Hi, I've got our next product for you. Firing ranges that train anti-armour crews want a moving vehicle target that they can lay out themselves and take to the next site. So it's a rail-mounted carrier that runs a full-size tank front sideways, and shows or hides it on command. They make their own targets: up to 3 x 2 m and 100 kg, on 70 mm square timber posts. It runs behind an earth bank up to 1.2 m high. The machine stays hidden, and the whole target must clear the bank when it's up.

It has to do 20 km/h. The basic set should give at least 16 m of travel, with room to reach that speed and stop again. Showing or hiding takes 8 seconds at most. Everything is run by radio, with no cable trailing after the carrier. A stop button on any powered unit must stop all motion. The ranges already keep 12 V gel batteries, 70 Ah, 240 x 168 x 210 mm, so use those. They pin things down with 16 mm ground spikes. It stands in rain, dust and sun, and the electronics that ride along need IP67. Nothing may be longer than 4 m, because that's the load bed, and the basic set should weigh under 750 kg without the 100 kg target.

We'd build about 40 sets a year, and I'd like a set to cost us no more than 35,000 euros. We're a welding and sheet-metal shop with a lathe and a mill. At that number nothing pays for a die, and our deburring tumbler only takes small pieces. Tell me what you'd build, and where it's tight.

---

**What the bank and the lying target demand**

A 3 x 2 m target that starts about 0.82 m above its pivot has its centre 1.82 m out. Lying flat it asks 100 x 9.81 x 1.82 = 1.79 kN m. I design for 1.9 kN m.

Lying down, it also hangs 1.66 m outside the nearer rail and tips the carrier with 1.63 kN m. Trolley and lifter, about 210 kg, resist with only 210 x 9.81 x 0.44 = 0.91 kN m. The carrier must therefore be held down to its track, and the track to the ground.

For motion I take 405 kg, a margin over the 310 kg that rides.

**Decisions**

1. **The motor stays at the end of the track.** A self-driven trolley would carry about 84 kg more (motor 24, gearbox 12, two batteries 48) and rely on wheel grip on wet rails. A rope loop pulls a light trolley instead. The lifter has its own two batteries, so no cable follows it.

2. **Rails are square tubes set on a corner.** Flat rails need flanged wheels and collect dirt. On a corner, two 120 mm wheels on the upper faces carry and guide.
   - A 76 mm counter wheel under an outer face holds the trolley down. The hold-down is (1.63 - 0.91) / 0.88 = 0.82 kN over two wheels at 45 degrees, so 0.58 kN each.
   - Stock 40 x 40 x 3 tube in S355 serves the cost aim better than a machined rail.
   - The loaded rail carries 3.86 kN over two wheel pairs. With supports every 1.7 m, one pair at mid-span gives at most 1.93 x 1.7 / 4 = 0.82 kN m, or 227 N/mm² against a yield of 355. Supports only every 3.4 m would give 2.29 kN m and 634 N/mm², which fails.
   - Sleepers have 18 mm holes for the spikes.

3. **Six lengths of rail a side.** Each is 3,398 mm, which suits the load bed. Six give 18.8 m of travel; five would give 15.4 m, below the 16 m asked.

4. **A 3 kW motor through 7:1 onto a 250 mm sheave.** 3,000 rpm / 7 gives 5.6 m/s, or 20.2 km/h. The pull is 9.5 x 7 x 0.95 / 0.125 = 505 N, and twice that for two seconds. Braking from 20 to 5 km/h at 1 kN takes 405 x (5.56² - 1.39²) / 2 / 1,000 = 5.9 m.

5. **The sheave grips through a cast polyurethane liner.** A spring holds the return pulley with 31.5 N/mm x 123 mm = 3.9 kN, so 1.94 kN in each strand.
   - Bare steel in a round groove (friction 0.1) slips at about 0.6 kN, below the 1 kN peak.
   - Polyurethane at 0.25 holds about 1.19 kN, and at 0.2 when wet about 1.03 kN.
   - The rope presses on it with 2,940 / (125 x 5) = 4.7 N/mm² on average. The liner's caster must confirm that it bears this without creep.
   - A fixed tensioner would lose its pull with the first stretch of the rope. The spring loses only about 32 N a millimetre, its nut restores the pull, and the slider has 110 mm of take-up.
   - Two struts lead the rope's pull from the drive unit into the track.

6. **A hydraulic cylinder raises the target.** An electric gearmotor at 2.5 rpm needs a very high ratio, and its teeth take every gust. A cylinder takes gusts on its piston instead, and counterbalance valves on both ports hold the board if a hose bursts.
   - A 50 mm bore at 180 bar gives 35.3 kN. Less 8% friction, on a lever of 81.3 mm, that is 2.64 kN m lying, against 1.9 needed. Upright the lever is 67.5 mm and gives 2.19 kN m.
   - The stroke takes 287 cm³. At 2.8 l/min that is 6.2 s, about 7 s with soft starts and stops.
   - The crank sits near the right bearing, which takes 35.3 x 386 / 444 = 30.7 kN. The GE 50 spherical bearings are rated at 440 kN, and they align themselves in a welded housing.

7. **Arms reach past the trolley's ends.** The posts stand 1,640 mm apart, so their holders swing down 152 mm clear of the trolley. Raised, the target starts 1.37 m above the ground. The lifter's antenna, its highest fixed point, ends at 0.94 m. The cast holders have 73 mm sockets for the 70 mm posts.

8. **The lifter is a sealed box in a tube cage.** Foam gaskets are squeezed from 3 to 2 mm onto metal stops. Shaft seals and O-rings close the bearings, and a membrane vent evens out the pressure. Four U bolts clamp the cage to the trolley.

9. **The track ends don't rely on the encoder.** A magnet on the trolley throws a switch 7.7 m before the fenders, which slows it to 5 km/h. From the far fenders that leaves 11.1 m of run-up. An ultrasonic switch in each buffer beam trips 0.8 m before the fenders and drops the brake. The brake's 16 x 7 / 0.125 / 0.95 = 943 N stops 405 kg from 5 km/h in 0.41 m plus reaction time.

10. **Stops work without the processors.** Each module's contactor, brake or valve is fed through its stop button and the relay of its safety radio. Either button, or a lost link, opens both relays.

**How the pieces are made at 40 sets a year**

- Track, frames, trolley: sawn stock tube and laser-cut plate, welded. The track is galvanised; the drive frame and trolley are stainless.
- Covers, rope guard, trays, housing: laser-cut and folded. Edges that hands meet are tumbled on small pieces and brushed on large ones.
- Running wheels, counter wheels, return pulley: turned from cast nylon, so no mould is needed.
- Shaft: 42CrMo4 bar, milled and ground. Crank: milled C45.
- Post holders: sand-cast aluminium, because a welded one would take many small plates.
- Sheave liner: cast onto the turned sheave in a split ring. A worn one is turned out and recast.
- Bought: motor, gearbox, brake, controller, power pack, cylinder, bearings, gas springs, radios, switches, connectors.

**Rope, hoses and leads**

- The 5 mm rope ends in wedge sockets on the trolley, where it can be shortened.
- Both hoses turn back in a half circle, which gives as the cylinder swings.
- Hit-sensor leads cross from the moving target near the shaft, where they move least.
- Track-switch leads are tied along the front rail's uprights and plug in at both ends.

**Order of assembly and service**

1. Weld and set out the supports; screw on the rails with their spigots.
2. Roll the finished trolley on from the open end, then add the return station.
3. Set the drive unit, bolt it to the track's struts, plug in the switches, reeve and tension the rope. Lower the slotted guard over both strands and screw it on before the first run.
4. In the housing, pin in the cylinder, fit the right bearing flange, pin the crank to the rod, slide the shaft in from the left and fit the left flange. Board, pump and hoses follow.
5. Bolt the housing into the cage, strap in the batteries, clamp the lifter to the deck.
6. Add arms, holders and target.

For service, the drive unit's lid opens on gas springs and the lifter's lid unscrews.

**Check against the brief**

- Target 3 x 2 m, 100 kg: the lift's torque is met by calculation, 2.64 kN m against 1.9. The shaft's ends and the timber posts, which see 490 x 1,735 / 57,200 = 15 N/mm² lying, are to be load-tested. C24 softwood may bear only about 24 x 0.55 / 1.3 = 10 for long outdoors, so the buyer must be asked for a stronger grade, or the lying target needs a rest.
- 70 mm posts, the ranges' batteries: met, with 73 mm sockets and trays of 487 x 175 mm for two.
- 16 mm spikes: they fit; their hold in soft ground under a lying target is to be tested.
- Bank of 1.2 m: met; target from 1.37 m up, machine below 0.95 m.
- 20 km/h: 20.2 at the motor's rated speed, a margin of 1%; to be tested, also with low batteries.
- Travel of 16 m: met, 18.8 m between the fenders and 17.2 m between the points where the end switches trip. From such a point 10.3 m remain for the run-up. With 1 kN for 2 s and 505 N after that, 405 kg need about 7.6 m before friction, and 110 N of friction would use up the rest; to be tested.
- 8 s: met by calculation, about 7 s; to be timed on low batteries.
- Longest piece 4 m: met, 3.4 m.
- 750 kg: about 670 kg estimated; to be weighed.
- Radio control with no trailing cable: met on the machine; the operator's handset isn't part of this design and must still be chosen.
- Stop from any powered unit: wired so; to be tested.
- IP67: to be tested. The main switch, sounder and antenna that pierce the housing have no rating yet and must be ordered to it.
- Rain, dust and sun on the drive unit: not shown; its motor, brake, encoder and contactor must be specified as sealed.
- 35,000 euros: not costed; parts and hours must be added up before release. Stock tube, catalogue hydraulics and the absence of dies serve it.

**Where it's tight**

- Wet grip exceeds the peak pull by only 2%, on handbook friction values. If the slider moves 3 mm as the rope stretches, that margin is gone, so the spring's length must be checked before use. Pull the first sheave until it slips, wet and dusty, and keep grease off the rope. If it slips below 1.01 kN, it needs a stronger spring.
- A rail may sag up to 10 mm under a lying rated target. How the trolley takes that at 20 km/h is to be tested; if badly, the supports must stand closer.
- The drive unit weighs about 185 kg and needs lifting gear. The buyer must be asked if the ranges have it, and lifting points must still be added to its frame. Its front isn't sealed, so the devices inside rely on their own seals. Left open, it would let a hand reach the rollers and sheave while the rope runs, and a flat plate on the frame would foul the rollers, which jut out 34 mm. A folded aluminium guard therefore stands on four 55 mm posts, with an 8 mm slot for each strand. The motor's heat behind it has to be checked before release.
- Tracks over 40 m need rope carriers, which this set doesn't have.
- No wind limit is set yet, which is a miss: a gust could tip the carrier with its target up. Before release the limit has to be worked out for posts, lift, track and spikes, also with the target half down, where wind and weight can add up, and the range must lay the target down before the wind reaches it. The model doesn't have this limit.

design.py (build123d, millimetres) builds the pieces and their assembly, and ends with product, the parts list, where each made piece names the folder of its shop programs. Its other words: bodies: what moves as one, the first standing still; joins: how the copies of a body hold; joints: a tree, each at 0 in the pose drawn; stops: copies that meet at the end of a range; loops: pins that close a linkage; couples: gears, screws, belts and cables; springs: their two ends; cables: drawn only; order: each copy with the way it comes from, and how far; show: about six seconds of the product at work; yearly: how many are made in a year; spec: the ratings, loads, sizes and flows of such a product; drives: what moves each axis; tools: tool points with their payload. Part 1 of 5:

FILE: design.py
"""Rail-mounted moving armour target: track, rope drive, trolley, hydraulic lifter and silhouette."""
import math

from build123d import *


# Box sections: width, height, wall. Round tubes: diameter, wall.
FLAT_BOX = (80, 30, 2)
POST_BOX = (80, 40, 2)
BEAM_BOX = (40, 80, 2)
SQUARE_BOX = (40, 40, 3)
FRAME_BOX = (50, 50, 2)
CLEAR = {3: 3.2, 5: 5.5, 6: 6.6, 8: 9, 10: 11, 12: 13}  # clearance holes by thread
PITCH = {3: 0.5, 5: 0.8, 6: 1, 8: 1.25, 10: 1.5, 12: 1.75, 16: 2}
SIN45 = math.sin(math.radians(45))
LEAD_IN = 0.5
EDGE_BREAK = 0.3  # brushed onto cut edges that hands meet, on pieces too large to tumble

# ---------------------------------------------------------------- track
GAUGE = 880
RAIL_Z = 175
RAIL = SQUARE_BOX[0]
SUPPORT_PITCH = 1700
SUPPORT_X = [1215 + k * SUPPORT_PITCH for k in range(-6, 7)]  # six lengths of rail: 10.3 m to reach 20 km/h, 7.7 m to slow down
RAIL_GAP = 2
RAIL_LENGTH = 2 * SUPPORT_PITCH - RAIL_GAP
RAIL_SCREW_X = 30
RAIL_ACCESS = 14
SPIGOT_TUBE, SPIGOT_LENGTH = (32, 2), 46
SLEEPER_LENGTH, SLEEPER_TOP = 1250, FLAT_BOX[1]
SPIKE_HOLE, SPIKE_IN = 18, 50  # for the site's 16 mm ground spikes
UPRIGHT_BOX, UPRIGHT_IN = (30, 80, 3), 16
SADDLE = (110, 46, 8)
SADDLE_SHIFT = 5
UPRIGHT_HEIGHT = RAIL_Z - SLEEPER_TOP + UPRIGHT_IN - (RAIL / 2 + SADDLE[2]) / SIN45
VENT, VENT_PITCH, VENT_DOWN = 12, 50, 15
BUFFER_Z, BUFFER_POST_Y, BUFFER_BEAM_LENGTH = 320, 305, 650
BUFFER_POST_LENGTH = BUFFER_Z + BEAM_BOX[1] / 2 - SLEEPER_TOP
FENDER = (90, 120, 80)  # reach, width, height
FENDER_WALL, FENDER_Y, FENDER_SCREW_Z = 18, 260, 20
SWITCH_THREAD, SWITCH_LENGTH, SWITCH_SETBACK = 18, 95, 65  # behind the fenders' full stroke
SLOW_SUPPORTS = (5, len(SUPPORT_X) - 6)  # a slow switch lies on the sixth sleeper from each end, 7.7 m before the fenders
SLOW_SWITCH, SLOW_SCREWS = (85, 26, 24), 60
SENSOR_SOCKET, LEAD_PLUG, PLUG_GRIP = (12, 10), (15, 40), 8  # IEC 61076-2-101 M12
LEAD_Y, LEAD_Z = -404, 155  # the switches' leads are tied along the front rail's uprights
TIE_GAP, TUBE_CAP = 375, (36, 12)  # two struts at the rails' height lead the rope's pull into them
TIE_TUBE, TIE_SLEEVE = (20, 3), 83

# ---------------------------------------------------------------- wheels and rope
BEARING, BALL_ROW = (20, 42, 12), (37, 6)  # 6004-2RS of the creep-proof kind
BEARING_RING, PLASTIC_SEAT, STEEL_SEAT = 27, 41.9, 41.98  # nylon grows free of the ring at 50 C; the ring's two O-rings grip it beyond 80 C
WHEEL_D, COUNTER_D, WHEEL_W = 120, 76, 40
WHEEL_BORE, WHEEL_EDGE = 36, 3
SPACER_D, SPACER_BORE, COLLAR_W = 26, 20.5, 5
SPACER_W = WHEEL_W - 2 * BEARING[2]
WHEEL_SEAT = WHEEL_W / 2 + COLLAR_W  # from a wheel's middle to the face that carries it
AXLE_D, AXLE_THREAD, AXLE_HEX, AXLE_HEAD = 19.99, 12, 30, 9
AXLE_JOURNAL, AXLE_TAIL = WHEEL_W + COLLAR_W - 0.5, 18
AXLE_THREAD_LENGTH = 22
BOSS_D, BOSS_BORE, BOSS_LENGTH, WASHER = 25, 20.03, SQUARE_BOX[0] + 2 * COLLAR_W, (24, 2.5)  # the rope's axles run right through a welded boss
ROPE_D, ROPE_Y, ROPE_Z = 5, 125, 130  # 7 x 19 wire rope, 16 kN, galvanised and ungreased, pre-stretched and made to the track's length
GROOVE_R, GROOVE_ANGLE, GROOVE_RISE = 2.65, 45, 8  # a round seat of 0.53 rope diameters, the angle between its flanks, and the rim above the rope's middle
ROLLER_PITCH_D, ROLLER_RISE, ROLLER_RIM, ROLLER_HUB = 100, 4, 18, 66  # 20 rope diameters; the narrow rim clears the sheave
TRACTION_BED, TRACTION_T = (18, 12), 5  # the sheave's liner: its width at the rim and at the floor of its bed, and its thickness under the rope

# ---------------------------------------------------------------- return station
SPINE_BOX, SPINE_LENGTH = (80, 30, 3), 1160
PULLEY_X = SUPPORT_X[-1] + 215
SLIDER_LENGTH, SLIDER_NOSE = 540, 35
SLEEVE_BOX, SLEEVE_LENGTH, SLEEVE_X = (50, 50, 3), 362, PULLEY_X + 265  # 2 at each flank clear the zinc and the tube's seam, which lies there; 110 of take-up are 0.5% of the rope
SLIDER_Z = ROPE_Z - WHEEL_SEAT - SQUARE_BOX[1] / 2
SLEEVE_BORE, SLIDER_PLAY = SLEEVE_BOX[1] - 2 * SLEEVE_BOX[2], 0.5  # the rope tips the slider onto the sleeve's floor, and its cap against the roof
SLEEVE_Z = SLIDER_Z + (SLEEVE_BORE - SQUARE_BOX[1]) / 2 - SLIDER_PLAY
SHOE_TOP = SLEEVE_Z + SLEEVE_BORE / 2 - SLIDER_PLAY - SLIDER_Z
STOOL_LENGTH, STOOL_IN = SLEEVE_Z - SLEEVE_BOX[1] / 2 - SLEEPER_TOP, 35
SLEEVE_CAP, ROD_PASSAGE = (64, 6), 18  # side, thickness; the rod passes without touching
SPRING_WIRE, SPRING_D, SPRING_COILS, SPRING_FREE, SPRING_FITTED = 12, 96, 11, 323, 200  # 32 N/mm: 4 kN, 2 kN in each strand
SPRING_SEAT, SPRING_PILOT = 6, (71, 10)
TENSION_ROD, TENSION_TRAVEL = 500, 15  # the nut backs off until the spring is free; it is set when the seats' noses are 15 apart
NOSE_TUBE, NOSE_LENGTH = (20, 3), (SPRING_FITTED - TENSION_TRAVEL) / 2 - SPRING_PILOT[1]
PAN, PAN_T, PAN_POSTS, PAN_HOLE, ROPE_SLOT = (284, 290, 55), 2, (250, 180), 34, 9  # the pulley's guard: length, width, inner height
SLIDER_END = PULLEY_X - SLIDER_NOSE + SLIDER_LENGTH
SLEEVE_END = SLEEVE_X + SLEEVE_LENGTH

# ---------------------------------------------------------------- drive unit, beyond the left end of the track
DRIVE_LENGTH, DRIVE_WIDTH, DRIVE_TOP, FOOT_LENGTH = 1220, 650, 515, 1010
DRIVE_X = SUPPORT_X[0] - FLAT_BOX[0] / 2 - TIE_GAP
DRIVE_INNER = DRIVE_WIDTH - 2 * POST_BOX[1]
DRIVE_RAIL_LENGTH = DRIVE_LENGTH - 2 * FLAT_BOX[0]
BEARER_LENGTH, BEARER_X = DRIVE_WIDTH - 2 * FLAT_BOX[0], -220
LID_NOSE, LID_LIP, LIP_W = 20, 14, 646  # the lid overhangs the front beam, and a lip is folded down there
DRIVE_BEAM_Z = DRIVE_TOP - LID_LIP - BEAM_BOX[1] / 2
TOP_RAIL_BOX, TOP_RAIL_Y = (20, 40, 2), 293  # the lid's skirts pass with 25 of room for a finger
ROLLER_POST_LENGTH = DRIVE_BEAM_Z - BEAM_BOX[1] / 2 - SLEEPER_TOP
ROLLER_X, ROLLER_Z = -SQUARE_BOX[0] / 2, ROPE_Z + ROLLER_PITCH_D / 2
ROLLER_POST_Y = ROPE_Y - WHEEL_SEAT - SQUARE_BOX[0] / 2
ROPE_GUARD, ROPE_GUARD_Z, ROPE_GUARD_POSTS = (396, 560, 56), 218, (280, 2 * ROLLER_POST_Y)  # height, width, depth; its middle; the posts that hold it clear of the rollers
ROPE_GUARD_SLOT, ROPE_GUARD_NOTCH = (8, ROPE_Z + 6), 6  # a slot's width and upper end; the corners are notched for folding
FLOOR = (1100, 570, 3)
FLOOR_X, FLOOR_TOP = -DRIVE_LENGTH / 2, SLEEPER_TOP + FLOOR[2]
SHEAVE_X, SHEAVE_Z = ROLLER_X - ROLLER_PITCH_D / 2, 290
SHEAVE_RIM, SHEAVE_HUB, SHEAVE_LENGTH, SHEAVE_BORE = 24, 70, 50, 32
SHEAVE_WASHER = (50, 8)
SHEAVE_KEY = (10, 8, 40, 5)  # DIN 6885: width, height, length, depth in the shaft
STAND_X, STAND_T, STAND_W, STAND_DEEP, STAND_TOP, STAND_R = -116, 6, 220, 130, 380, 9
STAND_FOOT, STAND_SCREWS, STAND_PAD = (170, 290, 6), (110, 256), (170, 40, 12)
STAND_FOOT_X, STAND_FOOT_Z = STAND_X - STAND_DEEP / 2, FLOOR_TOP + STAND_PAD[2]
GEAR_RATIO, GEAR_D, GEAR_LENGTH, GEAR_PILOT, GEAR_PCD = 7, 155, 140, 110, 130
MOTOR_D, MOTOR_LENGTH, MOTOR_FLANGE, MOTOR_PCD, MOTOR_SHAFT = 160, 270, (206, 14), 182, 24
MOTOR_KEY, BRAKE_KEY, TAIL_D, ENCODER_SHAFT = (8, 7, 32, 4), (6, 6, 14, 3.5), 19, 10
ARMATURE_D, MOTOR_JOURNAL, MOTOR_SHIELD, MOTOR_NOSE = 110, 30, 20, 45
BRAKE_D, BRAKE_LENGTH, BRAKE_PCD, BRAKE_DISC = 128, 48, 112, (96, 18)
ENCODER_D, ENCODER_LENGTH, ENCODER_EARS = 58, 30, 74
COVER_T, COVER_R, COVER_W, COVER_DROP = 2, 3, 660, 467
HINGE_X, HINGE_GAP, SEAM_FOOT_X, SEAM_KNEE = -900, 2, -1100, 12
HINGE, HINGE_AXIS, HINGE_PIN = (50, 600, 1.2, 5.8), 3, 2.5  # open width, length, leaf, knuckle
BUMPER, BUMPER_FLOOR, RIVET_NUT = (24, 2 * HINGE_AXIS), 2.5, (7, 12, 5.5)  # the nut's hole, length and thread
COVER_SCREWS = [(-1090, y) for y in (-TOP_RAIL_Y, TOP_RAIL_Y)]
HANDLE_X, HANDLE_PITCH, HANDLE_HEIGHT, HANDLE_BAR = -70, 128, 48, 14
LATCH_W, LATCH_PIVOT, LATCH_TAIL, LATCH_SWING, LATCH_SCREW_Z = 26, (24, 10), 22, 20, (-28, -14)  # pivoted under the lid's edge, so a pull can't cam it open
LATCH_PLAY, LATCH_TOOTH, LATCH_NOSE = 0.8, 9, 17
LID_PIN, LID_PIN_HEAD, LID_PIN_RING, LID_PIN_AT = (8, 53), (12, 2.5, 9), (25, 1.8), (-50, 85)  # through each skirt and the front post behind it
LANYARD_D, LANYARD_HOLE, LANYARD_Y = 1.5, 6, 385
STAY_LENGTH, STAY_ROD, STAY_TUBE, STAY_BODY, STAY_END, STAY_GUIDE = 585, 8, 18, 292, 20, 10  # gas spring 8/18
STAY_BALL, STAY_RISE, STAY_HEAD, STAY_THREAD = 10, 11, 16, (6, 12.5)
STAY_PLATE, STAY_SCREWS = (56, 20, 2.5), (20, 38)  # the lower ball's plate, and its clinch nuts from the ball
STAY_TOP, STAY_FOOT, STAY_LUG = (20, -170), (-210, -425), (30, 4)  # its balls, from the hinge: two of 100 N give 33 N m against the shut lid's 36, and 23 against the open one's 12
HINGE_Z = DRIVE_TOP + COVER_T + HINGE_AXIS
STAY_SHUT, STAY_Y = math.dist(STAY_TOP, STAY_FOOT), COVER_W / 2 - COVER_T - STAY_RISE
REAR_SCREWS = [(y, z) for y in (-305, 305) for z in (80, 460)]
REAR_SWITCH_Z, REAR_SWITCH_PITCH, REAR_RESET_Z = 380, 150, 300
TRACK_SOCKETS, TRACK_SOCKET_THREAD = [(-230 + 35 * k, 200) for k in range(4)], 16  # for two end switches and two slow switches
DRIVE_BATTERY_X, DRIVE_ANTENNA = -745, (-1100, -75)  # the antenna stands beside the cover, clear of the open lid
DRIVE_GEAR = {"controller": (-1010, 135), "contactor": (-1090, -50), "charge fuse": (-1070, -160), "control fuse": (-1060, -215), "board": (-925, -165), "radio": (-915, -30)}

# ---------------------------------------------------------------- trolley
TROLLEY_LENGTH, TROLLEY_WIDTH, DECK_Z, DECK_T, DECK_IN = 1240, 902, 345, 1.5, 5
FRAME_Z = DECK_Z - DECK_T - FRAME_BOX[1] / 2
FRAME_UNDER = FRAME_Z - FRAME_BOX[1] / 2
WHEEL_X, COUNTER_SHIFT = 560, 12
COUNTER_PLAY, COUNTER_SET = 1, 4  # set at the track's widest support, in a slot of 4 each way; a counter wheel bears only when the target tries to tip the trolley
WHEEL_OUT, COUNTER_OUT = (RAIL + WHEEL_D) / 2, (RAIL + COUNTER_D) / 2 + COUNTER_PLAY
VEE_LEG, VEE_T, VEE_NOSE = 80, 8, 25
WEB_T, WEB_X, WEB_LOW, WEB_HALF, WEB_KNEE, WEB_TOP_OUT = 8, 66, 32, 66, 90, 45
BRACKET_BASE, BRACKET_BASE_X = (200, 88, 6), 515
BRACKET_TOP = FRAME_UNDER - BRACKET_BASE[2] - RAIL_Z
COUNTER_BAR, COUNTER_NOSE = (70, 8), 22
COUNTER_X = WHEEL_X - WEB_X - WEB_T - COUNTER_BAR[0] / 2
COUNTER_BAR_Z = COUNTER_SHIFT + WHEEL_SEAT + COUNTER_BAR[1] / 2
COUNTER_REACH = BRACKET_TOP / SIN45 - COUNTER_BAR_Z + COUNTER_OUT
ROPE_BOX = (50, 50, 4)  # the thick wall keeps the beam's open ends square when the rope twists it
ROPE_BEAM_UNDER = FRAME_UNDER - ROPE_BOX[1]
ANCHOR_T, ANCHOR_TOP, ANCHOR_PITCH, ANCHOR_EDGE = 6, 66, 70, 18
FORK_DEEP, FORK_PLAY = 42, 0.5  # the anchor straddles the rope beam and is welded to three of its walls
TERMINAL, WEDGE = (24, 20, 115), (36, 14)  # fork's diameter and width, length from its bolt; the wedge's pocket at its two ends
MAGNET, MAGNET_Z, MAGNET_SCREWS = (60, 25, 20), 88, 40  # on the anchor; it throws the slow switches
SLOW_Y = -ROPE_Y - (ANCHOR_T + MAGNET[2]) / 2
U_BOLT_D, U_BOLT_LEG, U_BOLT_THREAD, U_BOLT_Y, U_BOLT_PLATE = 8, 100, 30, (-295, 335), (56, 30, 6)
U_BOLT_PLAY, U_BOLT_HOLE = 0.5, 11  # each clamp floats 1.5 in the deck

# ---------------------------------------------------------------- lifter: guard and batteries
GUARD_TUBE, GUARD_X, GUARD_Y, GUARD_Z, GUARD_R = (22, 2), 384, (-575, 598), (376, 680), 45
BOW_LEG = 150
GUARD_RAIL_LENGTH = GUARD_Y[1] - GUARD_Y[0] - 2 * BOW_LEG
JOINT_TUBE, JOINT_LENGTH = (26.9, 2.3), 30
BAR_TUBE, CROSS_BAR_Z, STANCHION_Y, TRAY_BAR_Y = (20, 2), 625, (-265, 230), (-462, -330)
NOTCH_BACK = 6  # a notched bar ends so far short of the axis of the tube that it meets
BASE_CAP_T, FOOT_PAD = 3, (30, 50, 6)
BASE_HALF = GUARD_X - GUARD_TUBE[0] / 2 - BASE_CAP_T
CLAMP_BLOCK_T = GUARD_Z[0] - GUARD_TUBE[0] / 2 - DECK_Z
PIN_D, PIN_LENGTH, PIN_TIP = 12, 110, (8, 3)
STACKING_PINS = [(-GUARD_X, -295), (GUARD_X, 205)]
CORNER_PIN_X = -362
BASE_Y = (-215, 385)
U_BOLT_R = (GUARD_TUBE[0] + U_BOLT_PLAY + U_BOLT_D) / 2
STUD, SMALL_STUD, HATCH_STUD, STUD_FLANGE = (8, 25), (5, 12), (5, 16), 1  # ISO 13918 PT
STUD_FOOT, STUD_HOLE, SMALL_STUD_HOLE = {5: 6.5, 8: 9}, 9.5, 7
BATTERY, BATTERY_LID, BATTERY_GAP = (240, 168, 210), 28, 0.4
BATTERY_POST, POST_SPOT, TERMINAL_CAP = (17, 18), (85, 55), (36, 28)
CUBE_FUSE = (26, 26, 24)  # on the plus post's clamp
BATTERY_AT = (85, -396)
TRAY_T, TRAY_R, TRAY_LIP, TRAY_TONGUE, TRAY_INSIDE = 2, 2, 36, 60, BATTERY[1] + 7
TRAY_Z = GUARD_Z[0] + BAR_TUBE[0] / 2
STRAP_W, STRAP_T, STRAP_R, STRAP_FOOT = 30, 3, 3, 34
STRAP_SPAN = 2 * BATTERY[0] + 7
STRAP_PAD, PAD_FITTED, LINER_LENGTH = 6, 4, 150  # foam on top and on all four sides takes up each battery's 2 of tolerance
STRAP_RISE = BATTERY[2] + PAD_FITTED
STRAP_STUD_X = STRAP_SPAN / 2 + 23

# ---------------------------------------------------------------- lifter: housing
HOUSING_X, HOUSING_Y, HOUSING = 60, 105, (460, 690, 257)
HOUSING_Z = DECK_Z + FRAME_BOX[1]
SIDE_T, TUB_T, TUB_R = 4, 2, 3
TUB_LENGTH = HOUSING[0] - 2 * SIDE_T
FRONT_Y = HOUSING_Y - HOUSING[1] / 2
RIM_T, RIM_OUT, RIM_R = 5, 16, 8
RIM_Z = HOUSING_Z + HOUSING[2]
GASKET_T, GASKET_FITTED, GASKET_STOP = 3, 2, (9, 7)  # closed-cell foam, squeezed down to a ring at each screw
LID_T, LID_Z = 4, RIM_Z + RIM_T + GASKET_FITTED
LID_SIZE = (HOUSING[0] + 2 * RIM_OUT, HOUSING[1] + 2 * RIM_OUT)
LID_SCREW_SPAN, LID_SCREW_COUNT = (HOUSING[0] + RIM_OUT, HOUSING[1] + RIM_OUT), (4, 5)
HATCH_AT, HATCH, HATCH_BORDER = (-35, -135), (150, 170, 6), 20
HATCH_Z = LID_Z + LID_T + GASKET_FITTED
ANTENNA_AT, RADIO_AT = (38, 47), (-18, 0)  # on the hatch
ANTENNA_BASE, ANTENNA_WHIP, ANTENNA_STUD = (30, 22), (6, 250), 20
PANEL_AT, PANEL, PANEL_BORDER, PANEL_LAP = (-95, 587), (260, 116, 3), 16, 20
PANEL_HOLE, PANEL_THREAD = 22.3, 22  # IEC 60947-5-1 pilot devices
SOCKET_HOLE, SOCKET_THREAD, COUPLING = 25.7, 25, 22  # MIL-DTL-38999 series III, shell 13
SOCKET_SPOTS = [(u, v) for u in (-90, -45) for v in (21, -21)]
SOUNDER_SPOT, STOP_SPOT = (10, 0), (70, 0)
GLAND_X, GLAND_Z, GLAND_THREAD, GLAND_HOLE = (-35, 150), 612, 20, 20.3
BREATHER_THREAD, BREATHER_HEAD, BREATHER_HOLE, BREATHER_Z = (12, 10), (16, 6), 12.3, 625  # in the middle of the rear wall, sheltered by the rim
MAIN_SWITCH_AT = (243, 600)
FOOT_TAB, FOOT_HOLE, FOOT_WASHER = (36, 40, 6), 13, (23, 8.4, 4)  # each foot floats 2 on its stud, under a DIN 6340 washer
SHAFT_Y, SHAFT_Z, LEAN = 280, 557, 3
SHAFT_BORE, SHAFT_D, SHAFT_LENGTH = 50, 49.96, 696
SQUARE, SQUARE_EDGE, SQUARE_LENGTH, ARM_BOLT_X = 32.9, 2, 84, (15, 40)
SHAFT_CONE, SHAFT_NECK = 8, 44  # a cone of 20 degrees leads bearing and seal on
FLANGE_D, FLANGE_T, FLANGE_BOSS, FLANGE_HEIGHT, FLANGE_PCD, FLANGE_SCREWS = 140, 12, 92, 25, 116, 6
FLANGE_PILOT, FLANGE_DEEP, WALL_HOLE = 93.92, 22, 98
RING_D, RING_BORE, RING_T, RING_TAP, RING_DRILL = 136, 94, 18, 11, 16.5  # seal-welded inside the wall, its threads blind
O_RING, O_GROOVE, O_RING_Z = (90, 2.5), 3.3, -12  # ISO 3601
SPHERICAL, SPHERE_D, INNER_W = (75, 28), 66, 35  # ISO 12240-1 GE 50: the two align themselves in the welded walls
SPHERICAL_SEAT, SPHERICAL_SHOULDER, SPHERE_Z = SPHERICAL[0] - 0.04, 68, SPHERICAL[1] / 2 - FLANGE_DEEP
SEAL = (72, 8)  # DIN 3760
THRUST_X = HOUSING[0] / 2 + SPHERE_Z - INNER_W / 2 - 0.5
CRANK_R, CRANK_HUB, CRANK_TIP, CRANK_W, CRANK_SLOT, CRANK_ROOT, SLOT_R = 104, 42, 26, 80, 31, 35, 7.5
CRANK_KEY = (14, 9, 80, 5.5)  # DIN 6885
KEY_PLAY, BORE_CHAMFER = 0.3, 1
CRANK_X = HOUSING_X + THRUST_X - CRANK_W / 2
LIFT_SWING, CRANK_SWING = 90, 50  # the crank stands 50 past plumb when the target is upright, so its lever is longer when it lies
SET_COLLAR, MAGNET_RING, RING_X = (80, 18), (80, 12), -100
RAM_BORE, RAM_ROD, RAM_TUBE, RAM_CLOSED, RAM_EYE, RAM_EYE_W, RAM_NECK = 50, 30, 60, 355, 50, 30, 29
RAM_BASE, RAM_PISTON, RAM_GLAND, RAM_FRONT, RAM_PORTS, RAM_PORT_Z = 22, 40, 73, 314, (55, 241), 62
RAM_VALVE, PILOT_PIPE = (44, 40, 38), 8  # a counterbalance valve on each port
PORT_D, PORT_DEEP, FITTING_REACH, ELBOW_RISE = 16.7, 12, 40, 18  # G 3/8
PIVOT_BORE, PIVOT_D, PIVOT_HEAD, PIVOT_PLAY = 25, 24.95, (32, 5), 0.3
PIVOT_TAIL, PIVOT_WASHER = (16, 7.5), (30, 17, 3)  # ISO 7089 M16 on a turned-down end
CLIP_GROOVE, CLIP_T, CLIP_D, CLIP_MOUTH = 12, 1.3, 23, 10.2  # DIN 6799, pushed on from above
CLIP_SLOT, CLIP_SEAT = CLIP_T + 0.05, PIVOT_WASHER[2] + 0.1
RAM_BEAM_BOX, LUG_T, LUG_REACH, RAM_Z = (60, 60, 5), 15, 34.5, 486
RAM_BEAM_Y = FRONT_Y + TUB_T + RAM_BEAM_BOX[0] / 2
RAM_Y = RAM_BEAM_Y + RAM_BEAM_BOX[0] / 2 + LUG_REACH
CHASSIS, CHASSIS_T, CHASSIS_AT = (310, 380, 20), 3, (15, 25)
CHASSIS_Z = HOUSING_Z + TUB_T + CHASSIS[2]
LIFTER_GEAR = {"pack": (80, -2), "contactor": (-70, -110), "charge fuse": (-70, -30), "control fuse": (-70, 25), "board": (-70, 130)}
PACK_FOOT, PACK_SCREWS, PACK_BLOCK, PACK_VALVES = (170, 90, 8), (148, 66), (120, 50, 120), (90, 60, 60)
PACK_MOTOR, PACK_TANK, PACK_COIL, PACK_PORT = (112, 135), (125, 180), (36, 50), (25, 163)
PACK_AXIS = PACK_FOOT[2] + PACK_BLOCK[2] / 2
READ_HEAD, READ_SCREWS, READ_BRACKET, READ_GAP = (44, 24, 24), 28, (50, 30, 116), 1.5

# ---------------------------------------------------------------- electrics
EAR_T = 3
EAR_WASHER = (15, 5.3, 1)  # ISO 7093-1 M5: it spans the ear's hole, which clears the stud's weld flange
CONTACTOR, RADIO, CONTROLLER = (60, 50, 90), (90, 56, 25), (200, 150, 70)
CONTROL_FUSE, EAR_REACH, LUG_STUD, SMALL_POLE = (44, 24, 26), 8, (10, 14), 5
UNIT_SOCKET, SOCKET_PITCH, BOOT = (10, 8), 14, (21, 22, 18)  # a keyed M8 socket for each lead; a boot's outside, length and neck
RADIO_SOCKETS, CONTROLLER_SOCKETS = ("aerial", "data", "relay", "stop", "limit", "reset"), ("slow", "enable", "command")
BOX, BOX_WALL, BOX_BOSS, BOX_LID, BOX_SCREWS = (130, 160, 55), 3, 8, 4, (114, 144)  # round the drive unit's board
ENTRY_Z, ENTRY_W = 45, 14  # split grommets, open to the top
SIGNAL_D, SENSOR_D, POWER_D, TRACTION_D, HOSE_D, GLAND_HEIGHT = 4, 5, 10, 13, 12, 28
BOARD, BOARD_HOLES, STANDOFF = (120, 90, 1.6), (110, 80), 10
PLUG_PITCH, PLUG_ROW = 17, 38
BOARD_PLUGS = {name: ((k % 6 - 2.5) * PLUG_PITCH, PLUG_ROW * (1 if k > 5 else -1))
               for k, name in enumerate(("supply", "stop", "contactor", "coil a", "coil b", "sounder", "input a", "input b", "encoder", "radio", "aux"))}

# ---------------------------------------------------------------- arms and silhouette, measured from the shaft
ARM_BOX, ARM_R, ARM_LENGTH = (40, 40, 4), 6, 919  # EN 10305-5 precision tube, within 0.3
ARM_SOCKET = (33, 92, 2)  # broached for the shaft's square: side, depth, corner
ARM_ROOT = SHAFT_LENGTH / 2 - SQUARE_LENGTH
POST, POST_EDGE, POST_X, POST_TOP = 70, 3, 820, 2705
POST_FRONT = ARM_BOX[0] / 2
HOLDER_W, HOLDER_Y, HOLDER_Z, HOLDER_CHIN, HOLDER_R, HOLDER_DRAFT = 96, (-50, 102), (-90, 85), 14, 6, 1.5
SOCKET_W, SOCKET_FRONT, WINDOW_BACK, WINDOW_H = 73, 17, 76, 68
HEEL_Y, HEEL_TOP, HEEL_RAMP = 19.5, -45, 10  # the lying post bears on this heel and on the top of the back wall
HOLDER_GROOVE, HOLDER_GROOVE_Z = (12, 10), 28  # across the front, above and below the clamp screw: width, depth
TUNNEL_H, TUNNEL_FRONT, TUNNEL_BACK, TUNNEL_R = 40.5, -23, 26, 5.5
POCKET, POCKET_Y, POCKET_FLOOR = (66, 36), -13, 35  # cored above and below the arm
TOMMY_THREAD, TOMMY_LENGTH, TOMMY_HEAD, TOMMY_BAR = 16, 40, (24, 26), (10, 120)
HOLDER_SCREW_Z = -55
TARGET_W, TARGET_Z, TURRET_BASE, TURRET_TOP = 2900, (818, 2025, 2710), 2170, 1930
SHEET_T, SHEET_SEAM = 9, 500
BATTEN, SHORT_BATTEN = (70, 20), 1900
BATTEN_Z = (860, TARGET_Z[1] - BATTEN[0] / 2, 2665)
SHEET_SCREW_X, OUTER_SCREW_X, POST_SCREW_PITCH = (-900, -540, -460, 0, 460, 540, 900), 1400, 36
SHEET_SCREW, POST_SCREW = (4, 25), (5, 60)
PILOT = {4: 2.6, 5: 3.5}
CLAMP_CHANNEL, CLAMP_LENGTH, CLAMP_IN, SENSOR_Z = (45, 50, 10), 50, 25, 935
THRUST_PAD, PAD_FLOOR = (16, 9), 4
SENSOR, KNOB, KNOB_STUD = (70, 28), (40, 26, 14), 40

X, Y, Z = Vector(1, 0, 0), Vector(0, 1, 0), Vector(0, 0, 1)
BOTH = (-1, 1)
ON_BASE = (Align.CENTER, Align.CENTER, Align.MIN)
SHEET_SCREWS = [(x, z) for z in BATTEN_Z for x in SHEET_SCREW_X] + [(s * OUTER_SCREW_X, BATTEN_Z[1]) for s in BOTH]
POST_SCREW_X = [s * POST_X + k * POST_SCREW_PITCH / 2 for s in BOTH for k in BOTH]


# ================================================================ features that many pieces share
def at(x=0, y=0, z=0, up=Z, ahead=None):
    """A place with its z along up and its x along ahead."""
    up = Vector(up)
    return Plane((x, y, z), x_dir=ahead or (Y if abs(up.X) > 0.9 else X), z_dir=up).location


def grid(dx, dy):
    return [(i * dx / 2, j * dy / 2) for i in BOTH for j in BOTH]


def ring_of(pcd, count, start=0):
    return [(pcd / 2 * math.cos(a), pcd / 2 * math.sin(a)) for a in (math.radians(start + 360 * k / count) for k in range(count))]


def border(span, count):
    """Spots evenly spaced round a rectangle."""
    return [(span[0] * (i / (count[0] - 1) - 0.5), span[1] * (j / (count[1] - 1) - 0.5))
            for i in range(count[0]) for j in range(count[1]) if i in (0, count[0] - 1) or j in (0, count[1] - 1)]


def holes(d, places, depth=None):
    """Drills the piece being built down each place's z: right through, or depth deep."""
    with Locations(*places):
        Cylinder(d / 2, depth or 1000, align=(Align.CENTER, Align.CENTER, Align.MAX if depth else Align.CENTER), mode=Mode.SUBTRACT)


def sunk_holes(screw, places, depth):
    """Clearance holes for countersunk wood screws."""
    with Locations(*places):
        CounterSinkHole((screw + 0.5) / 2, screw + 0.1, depth, 90)


def boss(d, z0, z1, *places, mode=Mode.ADD):
    """A cylinder from z0 to z1 along each place's z."""
    with Locations(*(places or [(0, 0)])):
        with Locations((0, 0, z0)):
            Cylinder(d / 2, z1 - z0, align=ON_BASE, mode=mode)


def break_edges(sheet, thickness, size):
    """Chamfers the cut outline of the sheet being built, on both sides; size 0 leaves it as the laser cuts it."""
    def sharp(edge):
        one, other = [face.normal_at(edge @ 0.5) for face in sheet.faces() if edge in face.edges()]
        return one.get_angle(other) > 45

    if size:
        chamfer([edge for edge in sheet.edges() if abs(edge.length - thickness) > 0.01 and sharp(edge)], size)


def hexagon(across, z0, z1, mode=Mode.ADD):
    extrude(Pos(0, 0, z0) * Face(Wire.make_polygon(ring_of(across / math.cos(math.pi / 6), 6))), z1 - z0, mode=mode)


def box_tube(box, length, start=None, corner=None):
    """A length of box section along X, centred or from start."""
    width, height, wall = box
    corner = corner or 2 * wall
    with BuildPart() as tube:
        with BuildSketch(Plane.YZ.offset(-length / 2 if start is None else start)):
            RectangleRounded(width, height, corner)
            if corner > wall:
                RectangleRounded(width - 2 * wall, height - 2 * wall, corner - wall, mode=Mode.SUBTRACT)
            else:
                Rectangle(width - 2 * wall, height - 2 * wall, mode=Mode.SUBTRACT)
        extrude(amount=length)
    return tube.part


def round_tube(tube, length):
    """A length of round tube along X, centred."""
    with BuildPart() as pipe:
        with BuildSketch(Plane.YZ):
            Circle(tube[0] / 2)
            Circle(tube[0] / 2 - tube[1], mode=Mode.SUBTRACT)
        extrude(amount=length / 2, both=True)
    return pipe.part


def plate(length, width, thickness, corner=3, window=None):
    """A flat plate on z = 0, with a window in its middle if it is a frame."""
    with BuildPart() as flat:
        with BuildSketch():
            RectangleRounded(length, width, corner)
            if window:
                RectangleRounded(*window, corner, mode=Mode.SUBTRACT)
        extrude(amount=thickness)
    return flat.part


def channel(length, width, height, thickness, radius):
    """Sheet folded to a U along X: its back lies on z = 0, its legs stand up."""
    with BuildPart() as folded:
        with BuildSketch(Plane.YZ):
            with Locations((0, height)):
                RectangleRounded(width, 2 * height, radius + thickness)
                RectangleRounded(width - 2 * thickness, 2 * (height - thickness), radius, mode=Mode.SUBTRACT)
            Rectangle(width, 2 * height, mode=Mode.INTERSECT)
        extrude(amount=length / 2, both=True)
    return folded.part


def turned(outline):
    """An outline of (diameter, z) turned about Z."""
    with BuildPart() as body:
        with BuildSketch(Plane.XZ):
            with BuildLine():
                Polyline(*[(d / 2, z) for d, z in outline], close=True)
            make_face()
        revolve(axis=Axis.Z)
    return body.part


def ring(outside, bore, z0, z1):
    return turned([(bore, z0), (outside, z0), (outside, z1), (bore, z1)])


def keyway_reach(bore, key):
    """From the axis to the floor of a hub's keyway."""
    return bore / 2 - key[3] + key[1] + KEY_PLAY


def hub_keyway(bore, key, *turns):
    """Cuts keyways along Z through the hub being built."""
    with Locations(*[Rot(0, 0, turn) for turn in turns or [0]]):
        Box(keyway_reach(bore, key), key[0], 1000, align=(Align.MIN, Align.CENTER, Align.CENTER), mode=Mode.SUBTRACT)


def key_seat(shaft, key, z):
    """The floor of a keyway in a shaft along Z."""
    return at(shaft / 2 - key[3], 0, z, X, Z)


def parallel_key(key):
    with BuildPart() as bar:
        with BuildSketch():
            SlotOverall(key[2], key[0])
        extrude(amount=key[1])
    return bar.part


# ================================================================ track
def make_rail(edge=EDGE_BREAK):
    end = SUPPORT_PITCH - RAIL_SCREW_X
    screws = (-end, -RAIL_SCREW_X, RAIL_SCREW_X, end)
    with BuildPart() as rail:
        add(box_tube(SQUARE_BOX, RAIL_LENGTH))
        holes(RAIL_ACCESS, [at(x, 0, RAIL / 2) for x in screws], RAIL / 2)  # the screws' heads pass, and lie clear of the wheels
        holes(CLEAR[8], [at(x) for x in screws], RAIL / 2)
        if edge:
            chamfer(rail.faces().filter_by(Axis.X).edges() + rail.faces().sort_by(Axis.Z)[-1].edges().filter_by(GeomType.CIRCLE), edge)
    return rail.part


def make_rail_spigot():
    return round_tube(SPIGOT_TUBE, SPIGOT_LENGTH)


def ground_beam(length):
    with BuildPart() as beam:
        add(box_tube(FLAT_BOX, length))
        holes(SPIKE_HOLE, [at(s * (length / 2 - SPIKE_IN)) for s in BOTH])
    return beam.part


def make_sleeper():
    """Any sleeper takes a slow switch."""
    with BuildPart() as sleeper:
        add(ground_beam(SLEEPER_LENGTH))
        holes(RIVET_NUT[0], [(SLOW_Y + s * SLOW_SCREWS / 2, 0, SLEEPER_TOP / 2) for s in BOTH], SLEEPER_TOP / 2)
    return sleeper.part


def make_upright():
    with BuildPart() as upright:
        add(box_tube(UPRIGHT_BOX, UPRIGHT_HEIGHT + UPRIGHT_BOX[0], 0))
        split(bisect_by=Plane((UPRIGHT_HEIGHT, 0, 0), z_dir=X - Y), keep=Keep.BOTTOM)
        holes(VENT, [at(UPRIGHT_HEIGHT - VENT_DOWN, UPRIGHT_BOX[0] / 2, s * VENT_PITCH / 2, Y) for s in BOTH], UPRIGHT_BOX[0] / 2)
        holes(VENT, [at(VENT_DOWN, UPRIGHT_BOX[0] / 2, 0, Y)], UPRIGHT_BOX[0] / 2)  # drains the zinc
    return upright.part


def make_saddle():
    with BuildPart() as saddle:
        add(plate(*SADDLE))
        holes(8, [(s * RAIL_SCREW_X, SADDLE_SHIFT) for s in BOTH])
    return saddle.part


def make_buffer_post():
    return box_tube(POST_BOX, BUFFER_POST_LENGTH, 0)


def fender_beam(length):
    with BuildPart() as beam:
        add(box_tube(BEAM_BOX, length))
        for d, side in ((CLEAR[8], -Y), (RAIL_ACCESS, Y)):  # the heads pass the back wall
            holes(d, [at(x, 0, z, -side) for x, z in grid(2 * FENDER_Y, 2 * FENDER_SCREW_Z)], BEAM_BOX[0])
    return beam.part


def make_buffer_beam():
    with BuildPart() as beam:
        add(fender_beam(BUFFER_BEAM_LENGTH))
        holes(SWITCH_THREAD + 0.5, [at(up=Y)])
    return beam.part


def make_tie_strut():
    with BuildPart() as strut:
        add(box_tube(SQUARE_BOX, TIE_GAP - TUBE_CAP[1], 0))
        holes(VENT, [at(VENT_DOWN, 0, 0, -Z)], SQUARE_BOX[1])
    return strut.part


def make_tie_sleeve():
    return round_tube(TIE_TUBE, TIE_SLEEVE)


# ================================================================ return station
def make_spine():
    with BuildPart() as spine:
        add(box_tube(SPINE_BOX, SPINE_LENGTH))
        holes(VENT, [at(s * (SPINE_LENGTH / 2 - VENT_DOWN)) for s in BOTH])
    return spine.part


def make_stool():
    with BuildPart() as stool:
        add(box_tube(SQUARE_BOX, STOOL_LENGTH, 0))
        holes(VENT, [at(STOOL_LENGTH / 2)])
    return stool.part


def make_tension_sleeve():
    return box_tube(SLEEVE_BOX, SLEEVE_LENGTH, 0)


def make_sleeve_cap():
    with BuildPart() as cap:
        add(plate(SLEEVE_CAP[0], *SLEEVE_CAP))
        holes(ROD_PASSAGE, [(0, 0)])
    return cap.part


def make_tension_slider():
    with BuildPart() as slider:
        add(box_tube(SQUARE_BOX, SLIDER_LENGTH, -SLIDER_NOSE))
        holes(BOSS_D, [(0, 0)])
    return slider.part


def tube_cap():
    with BuildPart() as cap:
        add(plate(TUBE_CAP[0], *TUBE_CAP))
        holes(12, [(0, 0)])
    return cap.part


def make_slider_cap():
    """Its upper edge stands proud of the slider, as a shoe that runs under the sleeve's roof."""
    side, thickness = TUBE_CAP
    with BuildPart() as cap:
        with Locations((0, (SHOE_TOP - side / 2) / 2)):
            add(plate(side, SHOE_TOP + side / 2, thickness))
        holes(12, [(0, 0)])
    return cap.part


def make_tension_spring():
    return ring(SPRING_D, SPRING_D - 2 * SPRING_WIRE, 0, SPRING_FITTED)


def make_spring_seat():
    """The spring bears on z = 0."""
    d, height = SPRING_PILOT
    return turned([(CLEAR[12], -SPRING_SEAT), (SPRING_D + 2, -SPRING_SEAT), (SPRING_D + 2, 0), (d, 0), (d, height - 1), (d - 2, height), (CLEAR[12], height)])


def make_seat_nose():
    return round_tube(NOSE_TUBE, NOSE_LENGTH)


def make_pulley_pan():
    """Its legs stand before and behind the pulley; the rope drops into the slots of one."""
    length, width, height = PAN
    with BuildPart() as pan:
        add(channel(width, length, height + PAN_T, PAN_T, PAN_T))
        with Locations(*[(s * ROPE_Y, length / 2, WHEEL_SEAT - ROPE_SLOT) for s in BOTH]):
            Box(ROPE_SLOT, 4 * PAN_T, height, align=ON_BASE, mode=Mode.SUBTRACT)
        holes(PAN_HOLE, [(0, 0)])
        holes(CLEAR[5], grid(*reversed(PAN_POSTS)))
    return pan.part


def make_pulley_cover(edge=EDGE_BREAK):
    length, width, height = PAN
    with BuildPart() as cover:
        add(channel(length, width + 4 * PAN_T, height + 2 * PAN_T, PAN_T, PAN_T))
        break_edges(cover, PAN_T, edge)
        holes(CLEAR[5], grid(*PAN_POSTS))
    return cover.part


# ================================================================ wheels, rollers and their axles
def wheel_rim(d, edge):
    half = WHEEL_W / 2
    return [(d - 2 * edge, -half), (d, edge - half), (d, half - edge), (d - 2 * edge, half)]


def roller_rim():
    top, half = ROLLER_PITCH_D + 2 * ROLLER_RISE, ROLLER_RIM / 2
    lower = [(ROLLER_HUB - 2, -WHEEL_W / 2), (ROLLER_HUB, 1 - WHEEL_W / 2), (ROLLER_HUB, -half), (top - 2, -half), (top, 1 - half)]
    return lower + [(d, -z) for d, z in reversed(lower)]


def pulley_rim():
    return wheel_rim(2 * (ROPE_Y + GROOVE_RISE), 1)


def groove_flank(pitch_d, beyond, tool=0):
    """Radius and half width of a rope groove's floor, of the foot of its flank, and of the flank further out; for a round tool, of its centre."""
    half, seat, centre = math.radians(GROOVE_ANGLE / 2), GROOVE_R - tool / 2, (pitch_d - ROPE_D) / 2 + GROOVE_R
    foot = (centre - seat * math.sin(half), seat * math.cos(half))
    return (centre - seat, 0), foot, (foot[0] + beyond, foot[1] + beyond * math.tan(half))


def rope_wheel(blank, pitch_d):
    floor, foot, mouth = groove_flank(pitch_d, 2 * GROOVE_RISE)
    with BuildPart() as body:
        add(blank)
        with BuildSketch(Plane.XZ):
            with BuildLine():
                Polyline(foot, mouth, (mouth[0], -mouth[1]), (foot[0], -foot[1]))
                ThreePointArc((foot[0], -foot[1]), floor, foot)
            make_face()
        revolve(axis=Axis.Z, mode=Mode.SUBTRACT)
    return body.part


def wheel(rim, seat=PLASTIC_SEAT):
    """A rim round two seats for 6004 bearings."""
    half = WHEEL_W / 2
    mouth = [(seat + 2 * LEAD_IN, half), (seat, half - LEAD_IN), (seat, SPACER_W / 2), (WHEEL_BORE, SPACER_W / 2)]
    return turned(rim + mouth + [(d, -z) for d, z in reversed(mouth)])


def make_wheel():
    return wheel(wheel_rim(WHEEL_D, WHEEL_EDGE))


def make_counter_wheel():
    return wheel(wheel_rim(COUNTER_D, WHEEL_EDGE))


def make_rope_roller():
    return rope_wheel(wheel(roller_rim(), STEEL_SEAT), ROLLER_PITCH_D)


def make_return_pulley():
    return rope_wheel(wheel(pulley_rim(), PLASTIC_SEAT), 2 * ROPE_Y)


def make_bearing_spacer():
    return ring(SPACER_D, SPACER_BORE, 0, SPACER_W)


def make_axle_collar():
    return ring(SPACER_D, SPACER_BORE, 0, COLLAR_W)


def make_axle_boss():
    return ring(BOSS_D, BOSS_BORE, 0, BOSS_LENGTH)


ROLLER_GRIP = BOSS_LENGTH - COLLAR_W + WASHER[1]


def axle_outline(grip, through=0):
    """From the threaded tip to the head's washer face, which lies on z = 0; the journal may run on through its carrier."""
    tip, journal = WHEEL_W + COLLAR_W + grip + AXLE_TAIL, AXLE_JOURNAL + through
    return [(AXLE_THREAD - 2.4, tip), (AXLE_THREAD, tip - 1.2), (AXLE_THREAD, journal), (AXLE_D - 2 * LEAD_IN, journal),
            (AXLE_D, journal - LEAD_IN), (AXLE_D, 0), (SPACER_D, 0), (SPACER_D, -1)]


def axle(grip, through=0):
    outline = axle_outline(grip, through)
    with BuildPart() as bolt:
        add(turned([(0, outline[0][1]), *outline, (0, -1)]))
        hexagon(AXLE_HEX, -AXLE_HEAD, -1)
    return bolt.part


def make_wheel_axle():
    return axle(VEE_T)


def make_roller_axle():
    return axle(ROLLER_GRIP, SQUARE_BOX[0])


# ================================================================ drive unit
def make_drive_foot():
    with BuildPart() as foot:
        add(ground_beam(FOOT_LENGTH))
        holes(LANYARD_HOLE, [at(s * LANYARD_Y, FLAT_BOX[0] / 2, 0, Y) for s in BOTH], FLAT_BOX[0] / 2)
    return foot.part


def make_drive_sill():
    return box_tube(FLAT_BOX, DRIVE_RAIL_LENGTH)


def make_drive_bearer():
    return box_tube(FLAT_BOX, BEARER_LENGTH)


def make_front_post():
    with BuildPart() as post:
        add(box_tube(POST_BOX, DRIVE_TOP - SLEEPER_TOP, 0))
        for d, side in ((CLEAR[12], Y), (TIE_TUBE[0] + 0.5, -Y)):  # the tie bolt's sleeve passes the back wall
            holes(d, [at(RAIL_Z - SLEEPER_TOP, up=-side)], POST_BOX[0])
        holes(LID_PIN[0] + 0.2, [(LID_PIN_AT[1] - SLEEPER_TOP, LID_PIN_AT[0] + POST_BOX[0] / 2)])
    return post.part


def make_rear_post():
    with BuildPart() as post:
        add(box_tube(POST_BOX, DRIVE_TOP - SLEEPER_TOP, 0))
        holes(RIVET_NUT[0], [at(z - SLEEPER_TOP, POST_BOX[0] / 2, 0, Y) for y, z in REAR_SCREWS if y > 0], POST_BOX[1])
    return post.part


def make_front_beam():
    with BuildPart() as beam:
        add(fender_beam(DRIVE_INNER))
        holes(RIVET_NUT[0], [at(0, -BEAM_BOX[0] / 2, z, -Y) for z in LATCH_SCREW_Z], BEAM_BOX[0] / 2)
    return beam.part


def make_rear_beam():
    return box_tube(SQUARE_BOX, DRIVE_INNER)

def make_top_rail():
    with BuildPart() as rail:
        add(box_tube(TOP_RAIL_BOX, DRIVE_RAIL_LENGTH))
        holes(RIVET_NUT[0], [at(COVER_SCREWS[0][0] - FLOOR_X, 0, TOP_RAIL_BOX[1] / 2)], TOP_RAIL_BOX[1] / 2)
    return rail.part


def make_stay_lug():
    """The gas spring's lower ball lies at the origin, with y up."""
    width, thickness = STAY_LUG
    with BuildPart() as lug:
        with BuildSketch():
            with Locations((0, STAY_SCREWS[-1])):
                Circle(width / 2)
                Rectangle(width, HINGE_Z + STAY_FOOT[1] + STAY_SCREWS[-1] - SLEEPER_TOP, align=(Align.CENTER, Align.MAX))
        extrude(amount=thickness)
        holes(CLEAR[5], [(0, y) for y in STAY_SCREWS])
    return lug.part


def make_roller_post():
    with BuildPart() as post:
        add(box_tube(SQUARE_BOX, ROLLER_POST_LENGTH, 0))
        holes(BOSS_D, [at(ROLLER_Z - SLEEPER_TOP)])
    return post.part


def ears(size):
    """The two screw holes of a unit with a flanged base."""
    return [(s * (size[0] / 2 + EAR_REACH), 0) for s in BOTH]


def shifted(spots, centre):
    return [(centre[0] + x, centre[1] + y) for x, y in spots]


def make_drive_floor():
    return plate(*FLOOR)


def make_stand_pad():
    with BuildPart() as pad:
        add(plate(*STAND_PAD))
        holes(8, [(s * STAND_SCREWS[0] / 2, 0) for s in BOTH])
    return pad.part


def make_stand_foot():
    with BuildPart() as foot:
        add(plate(*STAND_FOOT, 8))
        holes(CLEAR[8], grid(*STAND_SCREWS))
    return foot.part


def make_motor_stand():
    """Along X, with the gearbox's axis at the origin."""
    low, high = STAND_FOOT_Z + STAND_FOOT[2] - SHEAVE_Z, STAND_TOP - SHEAVE_Z
    with BuildPart() as stand:
        add(Pos((low + high) / 2, 0) * channel(high - low, STAND_W, STAND_DEEP, STAND_T, STAND_R))
        holes(GEAR_PILOT + 0.4, [(0, 0)])
        holes(CLEAR[10], ring_of(GEAR_PCD, 4, 45))
    return stand.part


def sheave_bed():
    """Diameter and half width of the liner's bed at its mouth and at its floor."""
    return (2 * (ROPE_Y + GROOVE_RISE), TRACTION_BED[0] / 2), (2 * (ROPE_Y - TRACTION_T) - ROPE_D, TRACTION_BED[1] / 2)


def make_sheave():
    (top, mouth), (floor, flat) = sheave_bed()
    half, back = SHEAVE_RIM / 2, SHEAVE_RIM / 2 - SHEAVE_LENGTH
    with BuildPart() as sheave:
        add(turned([(SHEAVE_BORE + 2 * LEAD_IN, back), (SHEAVE_HUB, back), (SHEAVE_HUB, -half), (top, -half), (top, -mouth), (floor, -flat), (floor, flat),
                    (top, mouth), (top, half), (SHEAVE_BORE, half), (SHEAVE_BORE, back + LEAD_IN)]))
        hub_keyway(SHEAVE_BORE, SHEAVE_KEY)
    return sheave.part


def make_sheave_liner():
    """Cast into the sheave's rim; it beds the rope in a round groove and drives it by friction."""
    (top, mouth), (floor, flat) = sheave_bed()
    return rope_wheel(turned([(floor, -flat), (top, -mouth), (top, mouth), (floor, flat)]), 2 * ROPE_Y)


def make_sheave_washer():
    return ring(SHEAVE_WASHER[0], CLEAR[12], 0, SHEAVE_WASHER[1])


def hood(outline):
    """A top with two skirts, cut to an outline of (x, z); its underside lies on z = 0."""
    with BuildPart() as sheet:
        add(at(FLOOR_X, 0, COVER_T, -Z) * channel(2 * DRIVE_LENGTH, COVER_W, COVER_DROP, COVER_T, COVER_R))
        with BuildSketch(Plane.XZ):
            Polygon(*outline, align=None)
        extrude(amount=COVER_W, both=True, mode=Mode.INTERSECT)
    return sheet.part


def seam(shift):
    return [(HINGE_X + shift, SEAM_KNEE), (HINGE_X + shift, -SEAM_KNEE), (SEAM_FOOT_X + shift, -COVER_DROP)]


def make_drive_lid(edge=EDGE_BREAK):
    lip = at(0, 0, COVER_T, -Z, Y) * channel(LIP_W, 2 * LID_NOSE, LID_LIP, COVER_T, COVER_R)
    with BuildPart() as lid:
        add(lip)
        split(bisect_by=Plane.YZ)
        add(hood([*seam(HINGE_GAP), (0, -COVER_DROP), (0, SEAM_KNEE)]))
        break_edges(lid, COVER_T, edge)
        holes(CLEAR[5], [(HANDLE_X, s * HANDLE_PITCH / 2) for s in BOTH])
        holes(CLEAR[6], [at(HINGE_X + STAY_TOP[0], 0, HINGE_Z + STAY_TOP[1] - DRIVE_TOP, Y)])
        holes(CLEAR[8], [at(LID_PIN_AT[0], 0, LID_PIN_AT[1] - DRIVE_TOP, Y)])
    return lid.part


def make_drive_cover(edge=EDGE_BREAK):
    back = -DRIVE_LENGTH - COVER_T
    with BuildPart() as cover:
        add(hood([(back, SEAM_KNEE), (back, -COVER_DROP), *reversed(seam(-HINGE_GAP))]))
        break_edges(cover, COVER_T, edge)
        holes(CLEAR[5], COVER_SCREWS)
        holes(CLEAR[12], [at(DRIVE_ANTENNA[0], COVER_W / 2, DRIVE_ANTENNA[1], Y)], COVER_T)
    return cover.part


def make_rear_panel(edge=EDGE_BREAK):
    with BuildPart() as panel:
        add(Pos(0, (DRIVE_TOP + SLEEPER_TOP) / 2) * plate(DRIVE_WIDTH, DRIVE_TOP - SLEEPER_TOP - 2, COVER_T))
        break_edges(panel, COVER_T, edge)
        holes(CLEAR[5], REAR_SCREWS)
        holes(PANEL_HOLE, [(k * REAR_SWITCH_PITCH, REAR_SWITCH_Z) for k in (-1, 0, 1)] + [(0, REAR_RESET_Z)])
        holes(SOCKET_HOLE, [(-REAR_SWITCH_PITCH, REAR_RESET_Z)])
        holes(TRACK_SOCKET_THREAD + 0.3, TRACK_SOCKETS)
    return panel.part


def guard_sides(length, width, edge):
    """The rope guard's front with two of its four sides, short of the corners."""
    with BuildPart() as sides:
        add(channel(length - 2 * ROPE_GUARD_NOTCH, width, ROPE_GUARD[2], COVER_T, COVER_R))
        break_edges(sides, COVER_T, edge)
    return sides.part


def make_rope_guard(edge=EDGE_BREAK):
    """Its x points up in the product; the slots are open below, so it is lowered over the strands."""
    height, width, _ = ROPE_GUARD
    slot, top = ROPE_GUARD_SLOT
    with BuildPart() as guard:
        add(guard_sides(height, width, edge))
        add(Rot(0, 0, 90) * guard_sides(width, height, edge))
        with Locations(*[(-height / 2, s * ROPE_Y) for s in BOTH]):
            Box(2 * (top - ROPE_GUARD_Z) + height, slot, 1000, mode=Mode.SUBTRACT)
        holes(CLEAR[5], grid(*ROPE_GUARD_POSTS))
    return guard.part


# ================================================================ trolley
def mitred_tube(length):
    with BuildPart() as tube:
        add(box_tube(FRAME_BOX, length))
        for s in BOTH:
            split(bisect_by=Plane((s * (length - FRAME_BOX[0]) / 2, 0, 0), z_dir=(s, 1, 0)), keep=Keep.BOTTOM)
    return tube.part


def make_side_tube():
    return mitred_tube(TROLLEY_LENGTH)


def make_end_tube():
    return mitred_tube(TROLLEY_WIDTH)


def make_cross_tube():
    with BuildPart() as tube:
        add(box_tube(FRAME_BOX, TROLLEY_WIDTH - 2 * FRAME_BOX[0]))
        holes(U_BOLT_HOLE, [(y, s * U_BOLT_R) for y in U_BOLT_Y for s in BOTH])
    return tube.part


def make_deck(edge=EDGE_BREAK):
    with BuildPart() as deck:
        add(plate(TROLLEY_LENGTH - 2 * DECK_IN, TROLLEY_WIDTH - 2 * DECK_IN, DECK_T))
        break_edges(deck, DECK_T, edge)
        holes(U_BOLT_HOLE, [(k * GUARD_X + s * U_BOLT_R, y) for k in BOTH for y in U_BOLT_Y for s in BOTH])
    return deck.part


def make_rope_beam():
    return box_tube(ROPE_BOX, TROLLEY_WIDTH)


def make_rope_anchor():
    drop, half, low = ROPE_BEAM_UNDER - ROPE_Z, ANCHOR_PITCH / 2 + ANCHOR_EDGE, MAGNET_Z - MAGNET[1] / 2 - ROPE_Z
    right = [(MAGNET[0] / 2 + 4, low), (half, -ANCHOR_EDGE), (half, ANCHOR_EDGE), (ANCHOR_TOP / 2, drop + FORK_DEEP)]
    with BuildPart() as anchor:
        with BuildSketch() as outline:
            Polygon(*right, *[(-x, y) for x, y in reversed(right)], align=None)
            fillet(outline.vertices().group_by(Axis.Y)[0], ANCHOR_EDGE / 3)
            with Locations((0, drop + FORK_DEEP)):
                RectangleRounded(ROPE_BOX[0] + FORK_PLAY, 2 * FORK_DEEP, 2 * ROPE_BOX[2], mode=Mode.SUBTRACT)
        extrude(amount=ANCHOR_T)
        holes(CLEAR[10], [(s * ANCHOR_PITCH / 2, 0) for s in BOTH])
        holes(CLEAR[5], [(s * MAGNET_SCREWS / 2, MAGNET_Z - ROPE_Z) for s in BOTH])
    return anchor.part


def make_bracket_base():
    return plate(*BRACKET_BASE)


def make_bracket_web():
    """Measured from the rail's centre, with x toward the middle of the track."""
    foot = WEB_HALF - WEB_KNEE + WEB_LOW
    with BuildPart() as web:
        with BuildSketch():
            Polygon((-foot, WEB_LOW), (foot, WEB_LOW), (WEB_HALF, WEB_KNEE), (WEB_HALF, BRACKET_TOP), (-WEB_TOP_OUT, BRACKET_TOP), (-WEB_HALF, WEB_KNEE), align=None)
        extrude(amount=WEB_T)
    return web.part


def make_wheel_vee():
    reach = WHEEL_OUT - WHEEL_SEAT
    with BuildPart() as vee:
        with BuildSketch(Plane.YZ.offset(-WEB_X)):
            Rectangle(VEE_LEG, VEE_T, align=Align.MIN)
            Rectangle(VEE_T, VEE_LEG, align=Align.MIN)
        extrude(amount=WEB_X + VEE_NOSE)
        holes(AXLE_THREAD + 0.2, [at(0, reach, 0, -Z), at(0, 0, reach, -Y)], VEE_T)
    return vee.part


def make_counter_arm():
    with BuildPart() as arm:
        with BuildSketch(Plane.YZ.offset(-COUNTER_NOSE)):
            Rectangle(*COUNTER_BAR)
        extrude(amount=COUNTER_NOSE + COUNTER_REACH + COUNTER_BAR[1])
        split(bisect_by=Plane((COUNTER_REACH, 0, 0), z_dir=X + Z), keep=Keep.BOTTOM)
        with BuildSketch():
            SlotCenterToCenter(2 * COUNTER_SET, CLEAR[12])
        extrude(amount=COUNTER_BAR[1], both=True, mode=Mode.SUBTRACT)
    return arm.part


def hoop(tube, leg, span, radius):
    """Rod or tube bent to a U in the XY plane: its back lies along Y at x = 0, its legs point to +X."""
    with BuildPart() as bent:
        with BuildLine() as path:
            Line((leg, -span / 2), (radius, -span / 2))
            if span > 2 * radius:
                RadiusArc((radius, -span / 2), (0, radius - span / 2), radius)
                Line((0, radius - span / 2), (0, span / 2 - radius))
                RadiusArc((0, span / 2 - radius), (radius, span / 2), radius)
            else:
                ThreePointArc((radius, -radius), (0, 0), (radius, radius))
            Line((radius, span / 2), (leg, span / 2))
        with BuildSketch(Plane((leg, -span / 2, 0), x_dir=Z, z_dir=X)):
            Circle(tube[0] / 2)
            if tube[1]:
                Circle(tube[0] / 2 - tube[1], mode=Mode.SUBTRACT)
        sweep(path=path.wire())
    return bent.part
